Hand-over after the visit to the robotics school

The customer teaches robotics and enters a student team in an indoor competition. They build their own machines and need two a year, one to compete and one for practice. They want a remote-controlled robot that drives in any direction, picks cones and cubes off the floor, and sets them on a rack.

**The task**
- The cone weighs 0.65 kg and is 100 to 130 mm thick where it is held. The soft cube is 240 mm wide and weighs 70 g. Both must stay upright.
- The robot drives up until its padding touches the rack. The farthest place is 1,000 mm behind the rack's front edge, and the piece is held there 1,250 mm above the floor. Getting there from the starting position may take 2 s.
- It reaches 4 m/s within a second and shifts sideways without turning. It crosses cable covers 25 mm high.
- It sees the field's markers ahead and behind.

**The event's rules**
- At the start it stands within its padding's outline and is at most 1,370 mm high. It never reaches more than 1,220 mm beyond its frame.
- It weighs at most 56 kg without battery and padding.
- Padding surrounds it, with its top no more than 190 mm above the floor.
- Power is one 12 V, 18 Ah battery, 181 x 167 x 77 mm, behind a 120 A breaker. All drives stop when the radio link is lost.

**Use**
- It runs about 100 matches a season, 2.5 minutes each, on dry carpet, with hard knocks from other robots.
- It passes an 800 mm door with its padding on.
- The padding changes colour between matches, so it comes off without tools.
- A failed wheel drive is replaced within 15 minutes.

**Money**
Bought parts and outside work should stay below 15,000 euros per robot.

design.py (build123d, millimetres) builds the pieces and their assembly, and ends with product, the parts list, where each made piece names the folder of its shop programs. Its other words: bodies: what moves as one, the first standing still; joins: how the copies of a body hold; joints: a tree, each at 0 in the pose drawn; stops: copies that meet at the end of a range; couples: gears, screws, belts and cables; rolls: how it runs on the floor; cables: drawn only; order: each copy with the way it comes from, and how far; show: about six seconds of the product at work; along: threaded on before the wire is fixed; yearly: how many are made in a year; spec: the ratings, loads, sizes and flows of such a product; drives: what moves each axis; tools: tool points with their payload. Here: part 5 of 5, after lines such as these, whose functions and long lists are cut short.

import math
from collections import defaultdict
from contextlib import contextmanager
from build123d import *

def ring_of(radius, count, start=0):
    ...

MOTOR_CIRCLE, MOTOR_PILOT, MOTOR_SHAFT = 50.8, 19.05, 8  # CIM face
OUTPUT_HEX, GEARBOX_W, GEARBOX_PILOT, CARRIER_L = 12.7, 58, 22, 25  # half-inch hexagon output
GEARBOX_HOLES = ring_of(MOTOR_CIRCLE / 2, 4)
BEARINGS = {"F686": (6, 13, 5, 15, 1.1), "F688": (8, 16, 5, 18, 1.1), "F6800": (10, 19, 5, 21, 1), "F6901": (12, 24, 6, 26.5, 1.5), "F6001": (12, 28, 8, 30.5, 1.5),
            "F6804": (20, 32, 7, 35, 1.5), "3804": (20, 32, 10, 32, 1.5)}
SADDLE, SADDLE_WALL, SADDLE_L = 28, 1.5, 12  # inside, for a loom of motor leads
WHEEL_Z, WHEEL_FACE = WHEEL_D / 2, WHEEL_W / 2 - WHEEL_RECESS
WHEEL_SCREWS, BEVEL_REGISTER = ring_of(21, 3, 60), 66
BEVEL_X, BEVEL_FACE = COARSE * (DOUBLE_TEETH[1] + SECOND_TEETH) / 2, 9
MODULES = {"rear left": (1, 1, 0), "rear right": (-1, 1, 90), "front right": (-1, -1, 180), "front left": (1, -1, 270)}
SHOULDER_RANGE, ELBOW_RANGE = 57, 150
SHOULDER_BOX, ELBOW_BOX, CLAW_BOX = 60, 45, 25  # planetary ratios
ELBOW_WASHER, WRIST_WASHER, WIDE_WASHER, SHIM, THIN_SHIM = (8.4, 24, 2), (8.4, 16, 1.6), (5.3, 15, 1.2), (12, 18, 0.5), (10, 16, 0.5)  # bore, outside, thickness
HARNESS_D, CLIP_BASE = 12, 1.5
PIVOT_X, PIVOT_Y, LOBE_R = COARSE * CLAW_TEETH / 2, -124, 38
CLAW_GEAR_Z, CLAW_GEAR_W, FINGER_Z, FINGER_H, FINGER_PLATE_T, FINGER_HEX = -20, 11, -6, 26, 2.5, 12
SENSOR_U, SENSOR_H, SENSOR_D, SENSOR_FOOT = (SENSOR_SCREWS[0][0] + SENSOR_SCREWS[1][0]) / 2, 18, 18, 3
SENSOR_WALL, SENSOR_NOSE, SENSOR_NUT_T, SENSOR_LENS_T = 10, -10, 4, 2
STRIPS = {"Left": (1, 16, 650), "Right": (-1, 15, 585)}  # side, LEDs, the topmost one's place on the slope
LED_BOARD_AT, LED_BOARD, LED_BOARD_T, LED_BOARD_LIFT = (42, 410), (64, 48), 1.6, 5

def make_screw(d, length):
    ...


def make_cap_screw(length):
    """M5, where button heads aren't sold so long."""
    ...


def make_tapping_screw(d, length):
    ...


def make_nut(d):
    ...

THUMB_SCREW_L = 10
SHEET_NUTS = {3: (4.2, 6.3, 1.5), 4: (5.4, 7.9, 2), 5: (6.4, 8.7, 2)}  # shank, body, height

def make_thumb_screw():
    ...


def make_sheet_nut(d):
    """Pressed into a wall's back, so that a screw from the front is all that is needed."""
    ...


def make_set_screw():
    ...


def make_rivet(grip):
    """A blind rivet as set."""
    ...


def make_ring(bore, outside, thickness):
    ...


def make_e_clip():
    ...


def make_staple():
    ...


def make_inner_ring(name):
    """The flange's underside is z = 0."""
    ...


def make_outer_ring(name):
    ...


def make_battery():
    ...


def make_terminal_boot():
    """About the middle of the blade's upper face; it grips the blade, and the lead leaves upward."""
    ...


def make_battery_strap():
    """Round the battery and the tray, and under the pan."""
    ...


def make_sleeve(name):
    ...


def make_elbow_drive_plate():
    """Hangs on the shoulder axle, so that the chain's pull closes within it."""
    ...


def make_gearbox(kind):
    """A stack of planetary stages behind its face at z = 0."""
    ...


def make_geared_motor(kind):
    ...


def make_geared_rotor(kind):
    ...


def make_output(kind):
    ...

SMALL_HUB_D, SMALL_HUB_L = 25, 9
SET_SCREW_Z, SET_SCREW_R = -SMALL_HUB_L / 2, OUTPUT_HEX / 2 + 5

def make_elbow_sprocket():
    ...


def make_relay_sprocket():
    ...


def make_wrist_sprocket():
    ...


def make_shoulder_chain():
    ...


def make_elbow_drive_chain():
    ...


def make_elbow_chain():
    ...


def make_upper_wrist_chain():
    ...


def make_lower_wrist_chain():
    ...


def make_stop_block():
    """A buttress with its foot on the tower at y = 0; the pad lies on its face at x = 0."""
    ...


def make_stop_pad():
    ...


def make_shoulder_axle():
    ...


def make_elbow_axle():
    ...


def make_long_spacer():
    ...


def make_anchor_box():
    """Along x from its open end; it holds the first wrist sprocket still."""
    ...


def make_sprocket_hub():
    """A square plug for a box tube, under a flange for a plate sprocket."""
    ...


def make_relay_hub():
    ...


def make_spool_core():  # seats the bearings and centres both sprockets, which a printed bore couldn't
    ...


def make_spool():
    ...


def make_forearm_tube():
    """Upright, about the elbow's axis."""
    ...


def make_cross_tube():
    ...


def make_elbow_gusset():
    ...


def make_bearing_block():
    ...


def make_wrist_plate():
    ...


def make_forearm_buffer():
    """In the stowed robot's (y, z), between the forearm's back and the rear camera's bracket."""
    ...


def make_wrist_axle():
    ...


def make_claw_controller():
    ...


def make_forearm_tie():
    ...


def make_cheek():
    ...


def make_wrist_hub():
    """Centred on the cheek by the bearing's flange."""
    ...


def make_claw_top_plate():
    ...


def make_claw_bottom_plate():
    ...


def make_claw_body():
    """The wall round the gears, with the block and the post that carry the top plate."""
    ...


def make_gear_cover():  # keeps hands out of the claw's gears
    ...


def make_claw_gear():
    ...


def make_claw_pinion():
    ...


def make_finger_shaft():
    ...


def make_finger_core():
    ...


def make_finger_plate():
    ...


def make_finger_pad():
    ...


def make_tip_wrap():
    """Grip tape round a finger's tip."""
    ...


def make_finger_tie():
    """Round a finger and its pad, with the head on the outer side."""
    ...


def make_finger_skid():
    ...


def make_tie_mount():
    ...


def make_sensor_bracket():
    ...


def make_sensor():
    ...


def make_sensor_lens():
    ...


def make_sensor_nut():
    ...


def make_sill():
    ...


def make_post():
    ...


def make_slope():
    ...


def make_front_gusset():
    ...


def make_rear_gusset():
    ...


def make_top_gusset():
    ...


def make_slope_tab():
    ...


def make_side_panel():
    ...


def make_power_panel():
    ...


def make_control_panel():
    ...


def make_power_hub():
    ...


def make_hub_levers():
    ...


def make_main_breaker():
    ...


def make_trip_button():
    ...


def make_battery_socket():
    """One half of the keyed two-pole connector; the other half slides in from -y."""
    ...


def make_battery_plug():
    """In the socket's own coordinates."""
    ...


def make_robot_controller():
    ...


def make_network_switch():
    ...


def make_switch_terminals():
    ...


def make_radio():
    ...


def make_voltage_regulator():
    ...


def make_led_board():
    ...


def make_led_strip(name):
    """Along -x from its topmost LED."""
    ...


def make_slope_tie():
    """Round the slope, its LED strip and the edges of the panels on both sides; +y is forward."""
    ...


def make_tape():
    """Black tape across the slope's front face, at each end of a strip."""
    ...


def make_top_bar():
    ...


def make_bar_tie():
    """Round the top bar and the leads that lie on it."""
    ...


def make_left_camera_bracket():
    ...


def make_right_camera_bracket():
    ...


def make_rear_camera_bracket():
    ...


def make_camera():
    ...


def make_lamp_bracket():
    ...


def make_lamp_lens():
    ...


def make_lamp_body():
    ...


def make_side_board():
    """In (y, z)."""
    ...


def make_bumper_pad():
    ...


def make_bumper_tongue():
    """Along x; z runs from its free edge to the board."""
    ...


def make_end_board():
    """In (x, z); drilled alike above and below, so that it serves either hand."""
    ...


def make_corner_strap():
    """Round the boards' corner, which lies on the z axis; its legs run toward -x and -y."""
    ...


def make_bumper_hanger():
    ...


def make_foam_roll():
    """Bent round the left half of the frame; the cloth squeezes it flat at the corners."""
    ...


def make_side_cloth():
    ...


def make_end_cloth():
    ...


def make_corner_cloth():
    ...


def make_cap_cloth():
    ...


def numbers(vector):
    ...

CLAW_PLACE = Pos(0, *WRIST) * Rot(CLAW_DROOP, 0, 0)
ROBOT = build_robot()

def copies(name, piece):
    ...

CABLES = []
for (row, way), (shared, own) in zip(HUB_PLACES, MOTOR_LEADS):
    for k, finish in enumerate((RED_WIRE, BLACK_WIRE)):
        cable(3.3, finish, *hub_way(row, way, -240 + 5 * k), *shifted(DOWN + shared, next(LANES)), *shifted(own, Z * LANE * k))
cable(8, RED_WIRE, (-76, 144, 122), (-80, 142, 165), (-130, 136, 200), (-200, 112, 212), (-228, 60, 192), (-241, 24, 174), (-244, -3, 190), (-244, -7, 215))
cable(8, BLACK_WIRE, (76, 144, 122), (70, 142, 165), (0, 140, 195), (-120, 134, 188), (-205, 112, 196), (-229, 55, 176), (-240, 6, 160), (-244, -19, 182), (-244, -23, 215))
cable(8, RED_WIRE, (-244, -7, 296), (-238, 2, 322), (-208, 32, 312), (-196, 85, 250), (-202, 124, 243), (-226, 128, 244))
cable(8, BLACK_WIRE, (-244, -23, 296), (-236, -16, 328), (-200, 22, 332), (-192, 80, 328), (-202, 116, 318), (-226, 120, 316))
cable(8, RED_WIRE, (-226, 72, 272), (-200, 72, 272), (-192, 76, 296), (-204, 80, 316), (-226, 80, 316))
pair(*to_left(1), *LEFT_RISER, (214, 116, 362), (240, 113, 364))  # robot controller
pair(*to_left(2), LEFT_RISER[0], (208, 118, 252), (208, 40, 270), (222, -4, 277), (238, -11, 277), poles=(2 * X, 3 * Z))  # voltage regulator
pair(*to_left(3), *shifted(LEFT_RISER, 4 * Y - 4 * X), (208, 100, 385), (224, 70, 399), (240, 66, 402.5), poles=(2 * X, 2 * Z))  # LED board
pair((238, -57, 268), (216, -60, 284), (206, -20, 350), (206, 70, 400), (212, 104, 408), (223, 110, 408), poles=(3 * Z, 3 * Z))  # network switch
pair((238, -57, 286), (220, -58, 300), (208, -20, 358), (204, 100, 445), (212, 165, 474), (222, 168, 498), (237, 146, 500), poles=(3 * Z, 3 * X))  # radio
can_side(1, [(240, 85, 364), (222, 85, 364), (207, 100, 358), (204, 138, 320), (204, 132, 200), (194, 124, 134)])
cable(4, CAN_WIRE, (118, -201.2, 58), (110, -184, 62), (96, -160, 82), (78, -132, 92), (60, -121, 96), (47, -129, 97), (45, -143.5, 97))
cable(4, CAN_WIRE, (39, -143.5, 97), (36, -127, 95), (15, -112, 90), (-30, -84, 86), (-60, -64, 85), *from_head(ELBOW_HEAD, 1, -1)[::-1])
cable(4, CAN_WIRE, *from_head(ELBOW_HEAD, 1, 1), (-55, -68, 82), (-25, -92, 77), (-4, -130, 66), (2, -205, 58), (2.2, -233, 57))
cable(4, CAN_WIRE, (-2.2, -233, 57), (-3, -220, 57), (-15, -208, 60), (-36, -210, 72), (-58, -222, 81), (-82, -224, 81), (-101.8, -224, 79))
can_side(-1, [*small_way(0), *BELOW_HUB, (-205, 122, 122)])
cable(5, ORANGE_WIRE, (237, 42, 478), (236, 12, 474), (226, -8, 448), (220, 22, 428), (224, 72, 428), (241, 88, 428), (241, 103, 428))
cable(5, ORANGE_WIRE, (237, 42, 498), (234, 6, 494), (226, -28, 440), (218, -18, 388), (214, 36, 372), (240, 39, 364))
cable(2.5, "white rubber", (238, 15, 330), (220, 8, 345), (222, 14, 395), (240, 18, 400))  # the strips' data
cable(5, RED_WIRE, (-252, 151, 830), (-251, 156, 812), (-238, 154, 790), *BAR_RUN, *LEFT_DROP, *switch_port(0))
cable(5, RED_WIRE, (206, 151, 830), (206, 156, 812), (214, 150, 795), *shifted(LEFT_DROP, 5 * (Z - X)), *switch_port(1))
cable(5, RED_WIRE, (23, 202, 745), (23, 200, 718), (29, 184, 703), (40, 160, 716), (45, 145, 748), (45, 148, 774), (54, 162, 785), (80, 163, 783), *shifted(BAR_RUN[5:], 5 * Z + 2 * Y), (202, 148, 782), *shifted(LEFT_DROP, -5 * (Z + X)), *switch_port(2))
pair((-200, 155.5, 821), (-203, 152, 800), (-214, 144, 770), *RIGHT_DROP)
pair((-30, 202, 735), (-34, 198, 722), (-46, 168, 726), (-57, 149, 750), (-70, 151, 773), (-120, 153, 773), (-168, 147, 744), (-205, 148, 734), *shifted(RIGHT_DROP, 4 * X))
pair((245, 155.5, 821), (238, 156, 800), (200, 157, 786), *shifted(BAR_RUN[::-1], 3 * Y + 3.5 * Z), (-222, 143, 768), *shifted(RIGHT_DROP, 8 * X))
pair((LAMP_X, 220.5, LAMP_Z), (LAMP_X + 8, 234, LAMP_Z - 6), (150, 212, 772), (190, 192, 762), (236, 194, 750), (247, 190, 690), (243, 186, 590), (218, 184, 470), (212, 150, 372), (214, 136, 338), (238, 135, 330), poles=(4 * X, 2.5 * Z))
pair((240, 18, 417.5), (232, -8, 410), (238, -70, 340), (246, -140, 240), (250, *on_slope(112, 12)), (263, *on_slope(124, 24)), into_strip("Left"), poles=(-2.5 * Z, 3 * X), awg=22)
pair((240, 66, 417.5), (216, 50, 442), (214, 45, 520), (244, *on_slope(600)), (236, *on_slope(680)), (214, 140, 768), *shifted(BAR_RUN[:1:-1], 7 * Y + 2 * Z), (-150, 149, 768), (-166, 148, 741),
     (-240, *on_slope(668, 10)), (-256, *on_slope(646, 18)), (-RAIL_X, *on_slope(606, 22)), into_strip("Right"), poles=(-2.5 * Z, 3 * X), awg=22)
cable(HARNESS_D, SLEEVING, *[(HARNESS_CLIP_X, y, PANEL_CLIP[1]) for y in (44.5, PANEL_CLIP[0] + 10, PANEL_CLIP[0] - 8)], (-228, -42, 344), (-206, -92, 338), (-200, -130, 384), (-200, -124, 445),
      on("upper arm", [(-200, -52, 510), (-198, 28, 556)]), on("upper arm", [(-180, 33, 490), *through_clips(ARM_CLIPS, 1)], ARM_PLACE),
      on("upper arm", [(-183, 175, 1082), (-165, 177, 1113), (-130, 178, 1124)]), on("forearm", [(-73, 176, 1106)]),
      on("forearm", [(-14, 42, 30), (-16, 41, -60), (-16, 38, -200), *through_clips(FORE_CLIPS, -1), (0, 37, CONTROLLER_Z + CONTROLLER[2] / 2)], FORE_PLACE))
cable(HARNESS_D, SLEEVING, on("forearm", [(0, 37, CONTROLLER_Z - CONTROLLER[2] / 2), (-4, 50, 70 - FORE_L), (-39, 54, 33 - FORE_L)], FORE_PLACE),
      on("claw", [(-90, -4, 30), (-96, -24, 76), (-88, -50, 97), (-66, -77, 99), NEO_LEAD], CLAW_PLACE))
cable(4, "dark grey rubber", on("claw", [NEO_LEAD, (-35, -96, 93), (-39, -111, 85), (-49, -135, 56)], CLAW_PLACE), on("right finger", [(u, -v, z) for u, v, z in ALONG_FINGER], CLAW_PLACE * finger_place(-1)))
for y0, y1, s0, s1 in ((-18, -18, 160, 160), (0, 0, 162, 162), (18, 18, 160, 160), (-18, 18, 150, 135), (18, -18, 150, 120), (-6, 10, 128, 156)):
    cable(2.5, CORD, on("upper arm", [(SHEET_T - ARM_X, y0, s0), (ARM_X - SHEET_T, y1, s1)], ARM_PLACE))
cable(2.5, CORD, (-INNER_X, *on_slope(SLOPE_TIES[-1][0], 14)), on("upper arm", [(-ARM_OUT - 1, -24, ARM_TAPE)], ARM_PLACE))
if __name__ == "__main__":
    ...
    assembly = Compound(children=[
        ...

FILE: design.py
        *copies("Shoulder axle", make_shoulder_axle()),  # Shoulder axle
        *copies("Elbow axle", make_elbow_axle()),  # Elbow axle
        *copies("Tower axle spacer", make_sleeve("tower_axle_spacer")),  # Tower axle spacer
        *copies("Relay spacer", make_sleeve("relay_spacer")),  # Relay spacer
        *copies("Relay hub", make_relay_hub()),  # Relay hub
        *copies("Elbow sprocket", make_elbow_sprocket()),  # Elbow sprocket
        *copies("Relay sprocket", make_relay_sprocket()),  # Relay sprocket
        *copies("Drive plate spacer", make_sleeve("drive_plate_spacer")),  # Drive plate spacer
        *copies("Elbow drive plate", make_elbow_drive_plate()),  # Elbow drive plate
        *copies("Elbow gearbox", make_gearbox("Elbow")),  # Elbow gearbox
        *copies("Elbow motor", make_geared_motor("Elbow")),  # Elbow motor
        *copies("Elbow rotor", make_geared_rotor("Elbow")),  # Elbow rotor
        *copies("Elbow output", make_output("Elbow")),  # Elbow output
        *copies("Long spacer", make_long_spacer()),  # Long spacer
        *copies("Anchor box", make_anchor_box()),  # Anchor box
        *copies("Sprocket hub", make_sprocket_hub()),  # Sprocket hub
        *copies("Wrist sprocket", make_wrist_sprocket()),  # Wrist sprocket
        *copies("Elbow right spacer", make_sleeve("elbow_right_spacer")),  # Elbow right spacer
        *copies("Forearm tube", make_forearm_tube()),  # Forearm tube
        *copies("Bearing block", make_bearing_block()),  # Bearing block
        *copies("Cross tube", make_cross_tube()),  # Cross tube
        *copies("Elbow gusset", make_elbow_gusset()),  # Elbow gusset
        *copies("Wrist plate", make_wrist_plate()),  # Wrist plate
        *copies("Forearm buffer", make_forearm_buffer()),  # Forearm buffer
        *copies("Claw controller", make_claw_controller()),  # Claw controller
        *copies("Forearm tie", make_forearm_tie()),  # Forearm tie
        *copies("Elbow middle spacer", make_sleeve("elbow_middle_spacer")),  # Elbow middle spacer
        *copies("Spool core", make_spool_core()),  # Spool core
        *copies("Spool", make_spool()),  # Spool
        *copies("Elbow left spacer", make_sleeve("elbow_left_spacer")),  # Elbow left spacer
        *copies("Elbow washer", make_ring(*ELBOW_WASHER)),  # Elbow washer
        *copies("Stop block", make_stop_block()),  # Stop block
        *copies("Stop pad", make_stop_pad()),  # Stop pad
        *copies("Wrist middle spacer", make_sleeve("wrist_middle_spacer")),  # Wrist middle spacer
        *copies("Claw bottom plate", make_claw_bottom_plate()),  # Claw bottom plate
        *copies("Shim", make_ring(*SHIM)),  # Shim
        *copies("Claw body", make_claw_body()),  # Claw body
        *copies("Finger shaft", make_finger_shaft()),  # Finger shaft
        *copies("Claw gear", make_claw_gear()),  # Claw gear
        *copies("Claw pinion", make_claw_pinion()),  # Claw pinion
        *copies("Gear cover", make_gear_cover()),  # Gear cover
        *copies("Finger core", make_finger_core()),  # Finger core
        *copies("Finger plate", make_finger_plate()),  # Finger plate
        *copies("Tie mount", make_tie_mount()),  # Tie mount
        *copies("Finger skid", make_finger_skid()),  # Finger skid
        *copies("Sensor bracket", make_sensor_bracket()),  # Sensor bracket
        *copies("Finger pad", make_finger_pad()),  # Finger pad
        *copies("Tip wrap", make_tip_wrap()),  # Tip wrap
        *copies("Finger tie", make_finger_tie()),  # Finger tie
        *copies("Thin shim", make_ring(*THIN_SHIM)),  # Thin shim
        *copies("Sensor", make_sensor()),  # Sensor
        *copies("Sensor lens", make_sensor_lens()),  # Sensor lens
        *copies("Sensor nut", make_sensor_nut()),  # Sensor nut
        *copies("Claw top plate", make_claw_top_plate()),  # Claw top plate
        *copies("Claw gearbox", make_gearbox("Claw")),  # Claw gearbox
        *copies("Claw motor", make_geared_motor("Claw")),  # Claw motor
        *copies("Claw rotor", make_geared_rotor("Claw")),  # Claw rotor
        *copies("Claw output", make_output("Claw")),  # Claw output
        *copies("Cheek", make_cheek()),  # Cheek
        *copies("Wrist inner spacer", make_sleeve("wrist_inner_spacer")),  # Wrist inner spacer
        *copies("Wrist hub", make_wrist_hub()),  # Wrist hub
        *copies("Wrist axle", make_wrist_axle()),  # Wrist axle
        *copies("Wrist outer spacer", make_sleeve("wrist_outer_spacer")),  # Wrist outer spacer
        *copies("Shoulder chain", make_shoulder_chain()),  # Shoulder chain
        *copies("Elbow chain", make_elbow_chain()),  # Elbow chain
        *copies("Elbow drive chain", make_elbow_drive_chain()),  # Elbow drive chain
        *copies("Upper wrist chain", make_upper_wrist_chain()),  # Upper wrist chain
        *copies("Lower wrist chain", make_lower_wrist_chain()),  # Lower wrist chain
        *copies("Sill", make_sill()),  # Sill
        *copies("Post", make_post()),  # Post
        *copies("Slope", make_slope()),  # Slope
        *copies("Front gusset", make_front_gusset()),  # Front gusset
        *copies("Rear gusset", make_rear_gusset()),  # Rear gusset
        *copies("Top gusset", make_top_gusset()),  # Top gusset
        *copies("Power panel", make_power_panel()),  # Power panel
        *copies("Power hub", make_power_hub()),  # Power hub
        *copies("Hub levers", make_hub_levers()),  # Hub levers
        *copies("Main breaker", make_main_breaker()),  # Main breaker
        *copies("Trip button", make_trip_button()),  # Trip button
        *copies("Battery socket", make_battery_socket()),  # Battery socket
        *copies("Battery plug", make_battery_plug()),  # Battery plug
        *copies("Slope tab", make_slope_tab()),  # Slope tab
        *copies("Right LED strip", make_led_strip("Right")),  # Right LED strip
        *copies("Tape", make_tape()),  # Tape
        *copies("Control panel", make_control_panel()),  # Control panel
        *copies("Robot controller", make_robot_controller()),  # Robot controller
        *copies("Network switch", make_network_switch()),  # Network switch
        *copies("Switch terminals", make_switch_terminals()),  # Switch terminals
        *copies("Radio", make_radio()),  # Radio
        *copies("Voltage regulator", make_voltage_regulator()),  # Voltage regulator
        *copies("Board spacer", make_ring(3.2, 6, LED_BOARD_LIFT)),  # Board spacer
        *copies("LED board", make_led_board()),  # LED board
        *copies("Left LED strip", make_led_strip("Left")),  # Left LED strip
        *copies("Top bar", make_top_bar()),  # Top bar
        *copies("Bar tie", make_bar_tie()),  # Bar tie
        *copies("Rear camera bracket", make_rear_camera_bracket()),  # Rear camera bracket
        *copies("Left camera bracket", make_left_camera_bracket()),  # Left camera bracket
        *copies("Right camera bracket", make_right_camera_bracket()),  # Right camera bracket
        *copies("Camera", make_camera()),  # Camera
        *copies("Lamp bracket", make_lamp_bracket()),  # Lamp bracket
        *copies("Lamp lens", make_lamp_lens()),  # Lamp lens
        *copies("Lamp body", make_lamp_body()),  # Lamp body
        *copies("Side panel", make_side_panel()),  # Side panel
        *copies("Slope tie", make_slope_tie()),  # Slope tie
        *copies("Battery", make_battery()),  # Battery
        *copies("Terminal boot", make_terminal_boot()),  # Terminal boot
        *copies("Battery strap", make_battery_strap()),  # Battery strap
        *copies("Side board", make_side_board()),  # Side board
        *copies("Bumper pad", make_bumper_pad()),  # Bumper pad
        *copies("Bumper tongue", make_bumper_tongue()),  # Bumper tongue
        *copies("End board", make_end_board()),  # End board
        *copies("Corner strap", make_corner_strap()),  # Corner strap
        *copies("Foam roll", make_foam_roll()),  # Foam roll
        *copies("Side cloth", make_side_cloth()),  # Side cloth
        *copies("Corner cloth", make_corner_cloth()),  # Corner cloth
        *copies("End cloth", make_end_cloth()),  # End cloth
        *copies("Cap cloth", make_cap_cloth()),  # Cap cloth
        *copies("Bumper hanger", make_bumper_hanger()),  # Bumper hanger
        *copies("Black screw M5x12", make_screw(5, 12)),  # Black screw M5x12
        *copies("Cap screw M5x65", make_cap_screw(65)),  # Cap screw M5x65
        *copies("Cap screw M5x85", make_cap_screw(85)),  # Cap screw M5x85
        *copies("Cap screw M5x90", make_cap_screw(90)),  # Cap screw M5x90
        *copies("E-clip", make_e_clip()),  # E-clip
        *copies("3804 inner ring", make_inner_ring("3804")),  # 3804 inner ring
        *copies("3804 outer ring", make_outer_ring("3804")),  # 3804 outer ring
        *copies("F686 inner ring", make_inner_ring("F686")),  # F686 inner ring
        *copies("F686 outer ring", make_outer_ring("F686")),  # F686 outer ring
        *copies("F688 inner ring", make_inner_ring("F688")),  # F688 inner ring
        *copies("F688 outer ring", make_outer_ring("F688")),  # F688 outer ring
        *copies("F6001 inner ring", make_inner_ring("F6001")),  # F6001 inner ring
        *copies("F6001 outer ring", make_outer_ring("F6001")),  # F6001 outer ring
        *copies("F6800 inner ring", make_inner_ring("F6800")),  # F6800 inner ring
        *copies("F6800 outer ring", make_outer_ring("F6800")),  # F6800 outer ring
        *copies("F6804 inner ring", make_inner_ring("F6804")),  # F6804 inner ring
        *copies("F6804 outer ring", make_outer_ring("F6804")),  # F6804 outer ring
        *copies("F6901 inner ring", make_inner_ring("F6901")),  # F6901 inner ring
        *copies("F6901 outer ring", make_outer_ring("F6901")),  # F6901 outer ring
        *copies("Nut M4", make_nut(4)),  # Nut M4
        *copies("Nut M5", make_nut(5)),  # Nut M5
        *copies("Rivet 4 mm grip", make_rivet(4)),  # Rivet 4 mm grip
        *copies("Rivet 5 mm grip", make_rivet(5)),  # Rivet 5 mm grip
        *copies("Rivet 6 mm grip", make_rivet(6)),  # Rivet 6 mm grip
        *copies("Screw M3x8", make_screw(3, 8)),  # Screw M3x8
        *copies("Screw M3x12", make_screw(3, 12)),  # Screw M3x12
        *copies("Screw M4x10", make_screw(4, 10)),  # Screw M4x10
        *copies("Screw M4x12", make_screw(4, 12)),  # Screw M4x12
        *copies("Screw M4x16", make_screw(4, 16)),  # Screw M4x16
        *copies("Screw M4x35", make_screw(4, 35)),  # Screw M4x35
        *copies("Screw M4x45", make_screw(4, 45)),  # Screw M4x45
        *copies("Screw M5x6", make_screw(5, 6)),  # Screw M5x6
        *copies("Screw M5x8", make_screw(5, 8)),  # Screw M5x8
        *copies("Screw M5x12", make_screw(5, 12)),  # Screw M5x12
        *copies("Screw M5x16", make_screw(5, 16)),  # Screw M5x16
        *copies("Screw M5x25", make_screw(5, 25)),  # Screw M5x25
        *copies("Screw M5x30", make_screw(5, 30)),  # Screw M5x30
        *copies("Screw M5x35", make_screw(5, 35)),  # Screw M5x35
        *copies("Screw M5x40", make_screw(5, 40)),  # Screw M5x40
        *copies("Screw M5x55", make_screw(5, 55)),  # Screw M5x55
        *copies("Screw M5x60", make_screw(5, 60)),  # Screw M5x60
        *copies("Screw M6x16", make_screw(6, 16)),  # Screw M6x16
        *copies("Screw M6x20", make_screw(6, 20)),  # Screw M6x20
        *copies("Screw M8x16", make_screw(8, 16)),  # Screw M8x16
        *copies("Screw M8x20", make_screw(8, 20)),  # Screw M8x20
        *copies("Screw M10x25", make_screw(10, 25)),  # Screw M10x25
        *copies("Set screw", make_set_screw()),  # Set screw
        *copies("Sheet nut M3", make_sheet_nut(3)),  # Sheet nut M3
        *copies("Sheet nut M4", make_sheet_nut(4)),  # Sheet nut M4
        *copies("Sheet nut M5", make_sheet_nut(5)),  # Sheet nut M5
        *copies("Staple", make_staple()),  # Staple
        *copies("Tapping screw 2.9x9.5", make_tapping_screw(2.9, 9.5)),  # Tapping screw 2.9x9.5
        *copies("Tapping screw 2.9x25", make_tapping_screw(2.9, 25)),  # Tapping screw 2.9x25
        *copies("Tapping screw 4.2x16", make_tapping_screw(4.2, 16)),  # Tapping screw 4.2x16
        *copies("Thumb screw", make_thumb_screw()),  # Thumb screw
        *copies("Washer M8", make_ring(*WRIST_WASHER)),  # Washer M8
        *copies("Wide washer M5", make_ring(*WIDE_WASHER)),  # Wide washer M5
    ])


AL, AL_HARD, STEEL = "aluminium 6061-T6", "aluminium 7075-T6", "steel C45"
BARE, BLACK, RED = "aluminium", "#1b1b1d anodised aluminium", "#9c2a24 anodised aluminium"
MADE = {
    (AL, BARE): """Floor pan, Left side rail, Right side rail, End rail, Cross rail, Keel, Rail bracket, Turret base, Fork, Wheel hub, Wheel spacer, Gear spacer, Motor plate spacer,
        Short standoff, Long standoff, Tower spacer, Gearbox standoff, Anchor foot, Anchor plate, Anchor box, Sprocket hub, Shoulder hub, Relay hub, Spool core, Arm tube, Tube plug,
        Foot plate, Tower axle spacer, Relay spacer, Drive plate spacer, Long spacer, Elbow right spacer, Elbow middle spacer, Elbow left spacer, Forearm tube, Cross tube,
        Bearing block, Elbow gusset, Wrist plate, Wrist middle spacer, Wrist inner spacer, Wrist outer spacer, Cheek, Sill, Post, Slope, Front gusset, Rear gusset,
        Slope tab, Top bar, Lamp bracket, Bumper hanger, Bumper tongue, Stop block, Chain cam""",
    (AL, BLACK): "Main plate, Motor plate, Top plate, Tower, Gearbox plate, Bearing plate, Elbow drive plate, Foot block, Top gusset, Wrist hub",
    (AL, RED): "Claw top plate, Claw bottom plate",
    ("aluminium 5052-H32", BARE): "Battery tray, Corner strap",
    (AL_HARD, "#55564f anodised aluminium"): "Turret gear, Steering gear, Idler gear, Double gear",
    (AL_HARD, BARE): "Shoulder sprocket, Elbow sprocket, Shoulder axle, Elbow axle, Wrist axle, Wheel axle, Finger plate",
    (AL_HARD, BLACK): "Relay sprocket, Wrist sprocket",
    (STEEL, "blackened steel"): "Steering shaft, Second gear, Idler post, Claw gear, Claw pinion, Finger shaft, Double gear ring, Drive pinion, Steering pinion, Bevel shaft",
    ("stainless steel 303", "stainless steel"): "Centre axle, Dowel sleeve",
    ("PETG", "black plastic"): "Spool, Gear cover, Finger core, Finger skid, Sensor bracket",
    ("PETG", "#8e2420 plastic"): "Claw body",
    ("PETG", "white plastic"): "Left camera bracket, Right camera bracket, Rear camera bracket",
    ("PC", "#4f1216 plastic"): "Side panel",
    ("PC", "#8c1c16 plastic"): "Power panel, Control panel",
    ("rubber", "black rubber"): "Finger pad, Battery pad, Stop pad, Forearm buffer",
    ("plywood", "plywood"): "Side board, End board, Bumper pad",
    ("fabric", "#e03a34 fabric"): "Side cloth, End cloth, Corner cloth, Cap cloth",
    ("FR4", "green plastic"): "LED board",
}


def bought(name, finish, material, grams=None, **more):
    return {"bought": name, "finish": finish, "material": material, **({"grams": grams} if grams else {}), **more}


def tapped(d, pitch, points, z0, z1):
    return [{"male": False, "d": d, "pitch": pitch, "from": numbers((*at, z0)), "to": numbers((*at, z1))} for at in points]


def gear_motor(kind, name, gearbox_grams, motor_grams):
    return {
        f"{kind} gearbox": bought(name, BLACK, AL, gearbox_grams, threads=tapped(5, 0.8, GEARBOX_HOLES, 0, -12)),
        f"{kind} motor": bought(name, BLACK, AL, motor_grams),
        f"{kind} rotor": bought(name, "steel", STEEL, 130),
        f"{kind} output": bought(name, "steel", STEEL),
    }


FALCON = "brushless motor 12 V 400 W with controller and encoder (Falcon 500)"
HUB, BREAKER, SWITCH = "power distribution hub 12 V, 20 fused ways of up to 40 A (REV PDH)", "main breaker switch 12 V 120 A", "Ethernet switch 12 V 2 W, 6 ports"
SENSOR = "diffuse photoelectric sensor M18 12 V 0.3 W, 300 mm"
SIGNAL_LAMP, SENSOR_THREAD = "signal lamp 12 V 1 W, 22 mm, amber", [{"male": True, "d": SENSOR_D, "pitch": 1, "from": [0, 0, 30], "to": [0, 0, SENSOR_NOSE]}]
# Screws without a lock nut go in with medium thread locker; near polycarbonate, which that would craze, they have a nylon patch.
BOUGHT = {
    **{name: {"bought": "ISO7380 " + name.split()[1]} for name in ROBOT.places if name.startswith("Screw ")},
    **{name: {"bought": "ISO4762 " + name.split()[2]} for name in ROBOT.places if name.startswith("Cap screw ")},
    **{name: {"bought": "ISO10511 " + name.split()[1]} for name in ROBOT.places if name.startswith("Nut ")},
    **{name: {"bought": "TAPPING " + name.split()[2]} for name in ROBOT.places if name.startswith("Tapping ")},
    **{f"Rivet {grip} mm grip": bought(f"blind rivet ISO15977 4.8 x {length}", BARE, AL, set=True) for grip, length in ((4, 8), (5, 10), (6, 12))},
    **{f"{name} {ring} ring": bought(f"{'flanged' if name[0] == 'F' else 'double-row'} ball bearing {name}ZZ", "steel", "bearing steel 100Cr6") for name in BEARINGS for ring in ("inner", "outer")},
    **{f"Turret {ring} ring": bought("four-point ball bearing KA035XP0", "steel", "bearing steel 100Cr6") for ring in ("inner", "outer")},
    "Black screw M5x12": {"bought": "ISO7380 M5x12", "finish": "blackened steel"},
    "Set screw": {"bought": "ISO4026 M4x5"},
    **{f"Sheet nut M{d}": {"bought": f"CLINCH M{d}"} for d in SHEET_NUTS},  # in polycarbonate the broaching kind, which is made for plastic sheet
    "Thumb screw": bought(f"knurled thumb screw DIN464 M5 x {THUMB_SCREW_L} with nylon patch", "zinc steel", "mild steel S235", threads=[{"male": True, "d": 5, "pitch": 0.8, "from": [0, 0, 0], "to": [0, 0, -THUMB_SCREW_L]}]),
    "E-clip": {"bought": "DIN6799 6"},
    "Magnet": {"bought": "MAGNET 6x3"},  # magnetised across its diameter
    "Washer M8": {"bought": "ISO7089 M8"},
    "Elbow washer": bought("large washer ISO7093 M8", "zinc steel", "mild steel S235"),
    "Wide washer M5": bought("large washer ISO7093 M5", "zinc steel", "mild steel S235"),
    **{name: bought("shim ring DIN988 {} x {} x {}".format(*sizes), "steel", "mild steel S235") for name, sizes in (("Shim", SHIM), ("Thin shim", THIN_SHIM))},
    "Board spacer": bought("nylon spacer 3.2 x 6 x 5", "white plastic", "PA6"),
    "Staple": bought("staple 10 x 10", "zinc steel", "mild steel S235"),
    "Forearm tie": bought("cable tie 4.8 x 300", "black plastic", "PA6", flexible=True),
    **{name: bought("cable tie 4.8 x 200", "black plastic", "PA6", flexible=True) for name in ("Slope tie", "Bar tie", "Finger tie")},
    "Wire saddle": bought(f"self-adhesive wire saddle {SADDLE} x {SADDLE}", "black plastic", "PA6"),
    "Tie mount": bought("self-adhesive cable tie mount 19 x 19", "#eee8d0 plastic", "PA6"),
    "Harness clip": bought(f"self-adhesive cable clamp for {HARNESS_D} mm", "black plastic", "PA6"),
    "Terminal boot": bought("rubber boot for a blade terminal", "black rubber", "rubber"),
    **{name: bought("gaffer tape 24 mm", "black fabric", "fabric") for name in ("Tape", "Arm tape")},
    "Tip wrap": bought("self-adhesive rubber grip tape 1 inch", "black rubber", "rubber"),
    "Battery strap": bought("webbing strap 25 mm with cam buckle", "black fabric", "fabric"),
    "Battery cushion": bought("self-adhesive foam tape 19 x 5", "black foam", "foam"),
    "Foam roll": bought("polyethylene foam roll 2.5 inch (pool noodle)", "blue foam", "foam", 120),
    "Tread": bought("nitrile tyre 4 x 1.5 inch", "black rubber", "rubber NBR"),
    "Bevel pinion": bought("swerve module bevel pinion 15 teeth module 1.5, 8 mm hexagon bore, hardened", "blackened steel", "alloy steel 42CrMo4"),

    "Bevel gear": bought("swerve module bevel gear 45 teeth module 1.5, tapped for its wheel, hardened", "blackened steel", "alloy steel 42CrMo4", threads=tapped(4, 0.7, WHEEL_SCREWS, WHEEL_FACE - BEVEL_X, -10)),
    "Small sprocket": bought("hub sprocket ANSI 35, 12 teeth, half-inch hexagon bore", "blackened steel", STEEL, threads=[{"male": False, "d": 4, "pitch": 0.7, "from": [0, SMALL_HUB_D / 2, SET_SCREW_Z], "to": [0, OUTPUT_HEX / 2, SET_SCREW_Z]}]),
    "Shoulder chain": bought("roller chain ANSI 35", "blackened steel", STEEL, 165),
    "Elbow drive chain": bought("roller chain ANSI 35", "blackened steel", STEEL, 165),
    "Elbow chain": bought("roller chain ANSI 35 with turnbuckle", "blackened steel", STEEL, 750),
    "Upper wrist chain": bought("roller chain ANSI 25 with turnbuckle", "blackened steel", STEEL, 290),
    "Lower wrist chain": bought("roller chain ANSI 25 with turnbuckle", "blackened steel", STEEL, 230),
    "Module motor": bought(FALCON, BLACK, AL, 370, threads=tapped(5, 0.8, ring_of(MOTOR_CIRCLE / 2, 2, 90), 0, -7)),
    "Module rotor": bought(FALCON, "steel", STEEL, 130),
    **gear_motor("Shoulder", f"planetary gearbox {SHOULDER_BOX}:1 with {FALCON}", 560, 370),
    **gear_motor("Elbow", f"planetary gearbox {ELBOW_BOX}:1 with {FALCON}", 440, 370),
    **gear_motor("Claw", f"planetary gearbox {CLAW_BOX}:1 with brushless motor 12 V 400 W with encoder (NEO)", 420, 295),
    "Claw controller": bought("brushless motor controller 12 V 60 A (SPARK MAX)", "black plastic", "ABS", 115),
    "Steering encoder": bought("absolute magnetic encoder 12 V 0.6 W, CAN", "black plastic", "ABS", 15),
    "Encoder ring": bought("magnetic ring 64 x 76 for an absolute encoder", "dark grey plastic", "PA6", 15),
    "Read head": bought("absolute encoder read head 12 V 0.3 W, CAN", "black plastic", "ABS", 8),
    "Sensor lens": bought(SENSOR, "#241012 plastic", "acrylic", 1),
    "Sensor": bought(SENSOR, "#e8b818 plastic", "ABS", 25, threads=SENSOR_THREAD),
    "Sensor nut": bought("thin nut M18 x 1", "black plastic", "PA6", threads=tapped(SENSOR_D, 1, [(0, 0)], 0, SENSOR_NUT_T)),
    "Gyro": bought("inertial sensor 12 V 0.5 W, CAN (Pigeon 2)", "black plastic", "ABS", 30),
    "Battery": bought("sealed lead-acid battery 12 V 18 Ah", "dark grey plastic", "ABS", 5800),
    **{f"Battery {half}": bought("two-pole battery connector 12 V 120 A (SB50)", "red plastic", "PC", 45) for half in ("socket", "plug")},
    "Power hub": bought(HUB, "black plastic", "ABS", 560),
    "Hub levers": bought(HUB, "#f07818 plastic", "ABS", 20),
    "Main breaker": bought(BREAKER, "black plastic", "ABS", 110),
    "Trip button": bought(BREAKER, "red plastic", "ABS", 1),
    "Robot controller": bought("robot controller 12 V 10 W (roboRIO)", "grey plastic", "ABS", 330),
    "Network switch": bought(SWITCH, "black plastic", "ABS", 60),
    "Switch terminals": bought(SWITCH, "#4fae3a plastic", "ABS", 5),
    "Radio": bought("wireless bridge 12 V 6 W (OM5P)", "white plastic", "ABS", 150),
    "Voltage regulator": bought("voltage regulator module 12 V 2 A, 5 to 16 V in (VRM)", "black plastic", "ABS", 50),
    "Camera": bought("vision camera 12 V 4 W, Ethernet (Limelight)", "black plastic", "ABS", 130),
    "Lamp lens": bought(SIGNAL_LAMP, "#ffa020 plastic", "PC", 15),
    "Lamp body": bought(SIGNAL_LAMP, "black plastic", "ABS", 30),
    **{f"{name} LED strip": bought(f"addressable LED strip 5 V {count * 0.3:g} W, {count} LEDs", "#ffb0a8 plastic", "silicone", 20) for name, (_, count, _) in STRIPS.items()},
}
PIECES = {name.strip(): {"folder": "_".join(name.lower().split()), "material": material, "finish": finish} for (material, finish), names in MADE.items() for name in names.split(",")}
GRIP_POINT = numbers((CLAW_PLACE * Pos(0, PIVOT_Y - SENSOR_U, FINGER_Z + FINGER_H / 2)).position)


def all_modules(what, value):
    return {f"{name} {what}": value for name in MODULES}


product = {
    "name": "Competition robot with swerve base and folding arm",
    "yearly": 2,
    "pieces": {**PIECES, **BOUGHT},
    "bodies": dict(ROBOT.bodies),
    "joins": ROBOT.joins,
    "joints": ROBOT.joints,
    "stops": [{"joint": "shoulder", "at": 0, "between": ["Arm tube-1", "Stop pad-3"]},
              {"joint": "shoulder", "at": SHOULDER_RANGE, "between": ["Foot block-1", "Stop pad-1"]},
              {"joint": "elbow", "at": 0, "between": ["Forearm buffer-1", "Rear camera bracket-1"]}],
    "couples": ROBOT.couples,
    "drives": ROBOT.drives,
    "tools": [{"on": "Claw body-1", "at": GRIP_POINT, "payload_kg": 0.65}],
    "rolls": {"along": [0, -1, 0], "wheels": ROBOT.wheels},
    "cables": CABLES,
    "order": ROBOT.order,
    "show": [
        {"move": {"roll": 250, "shoulder": 52}, "seconds": 1.4},
        {"move": {"fingers": -31}, "seconds": 0.4},
        {"move": {"shoulder": 10, "elbow": 40}, "seconds": 1},
        {"move": {"shoulder": 53, "elbow": 98}, "seconds": 1.2},
        {"move": {"fingers": 0}, "seconds": 0.4},
        {"move": {"shoulder": 0, "elbow": 0, "roll": 0}, "seconds": 1.4},
        {"move": all_modules("steering", 90), "seconds": 0.5},
    ],
    "spec": {"size": [726, 820, 1095], "grams": 55000, "volts": 12},
}
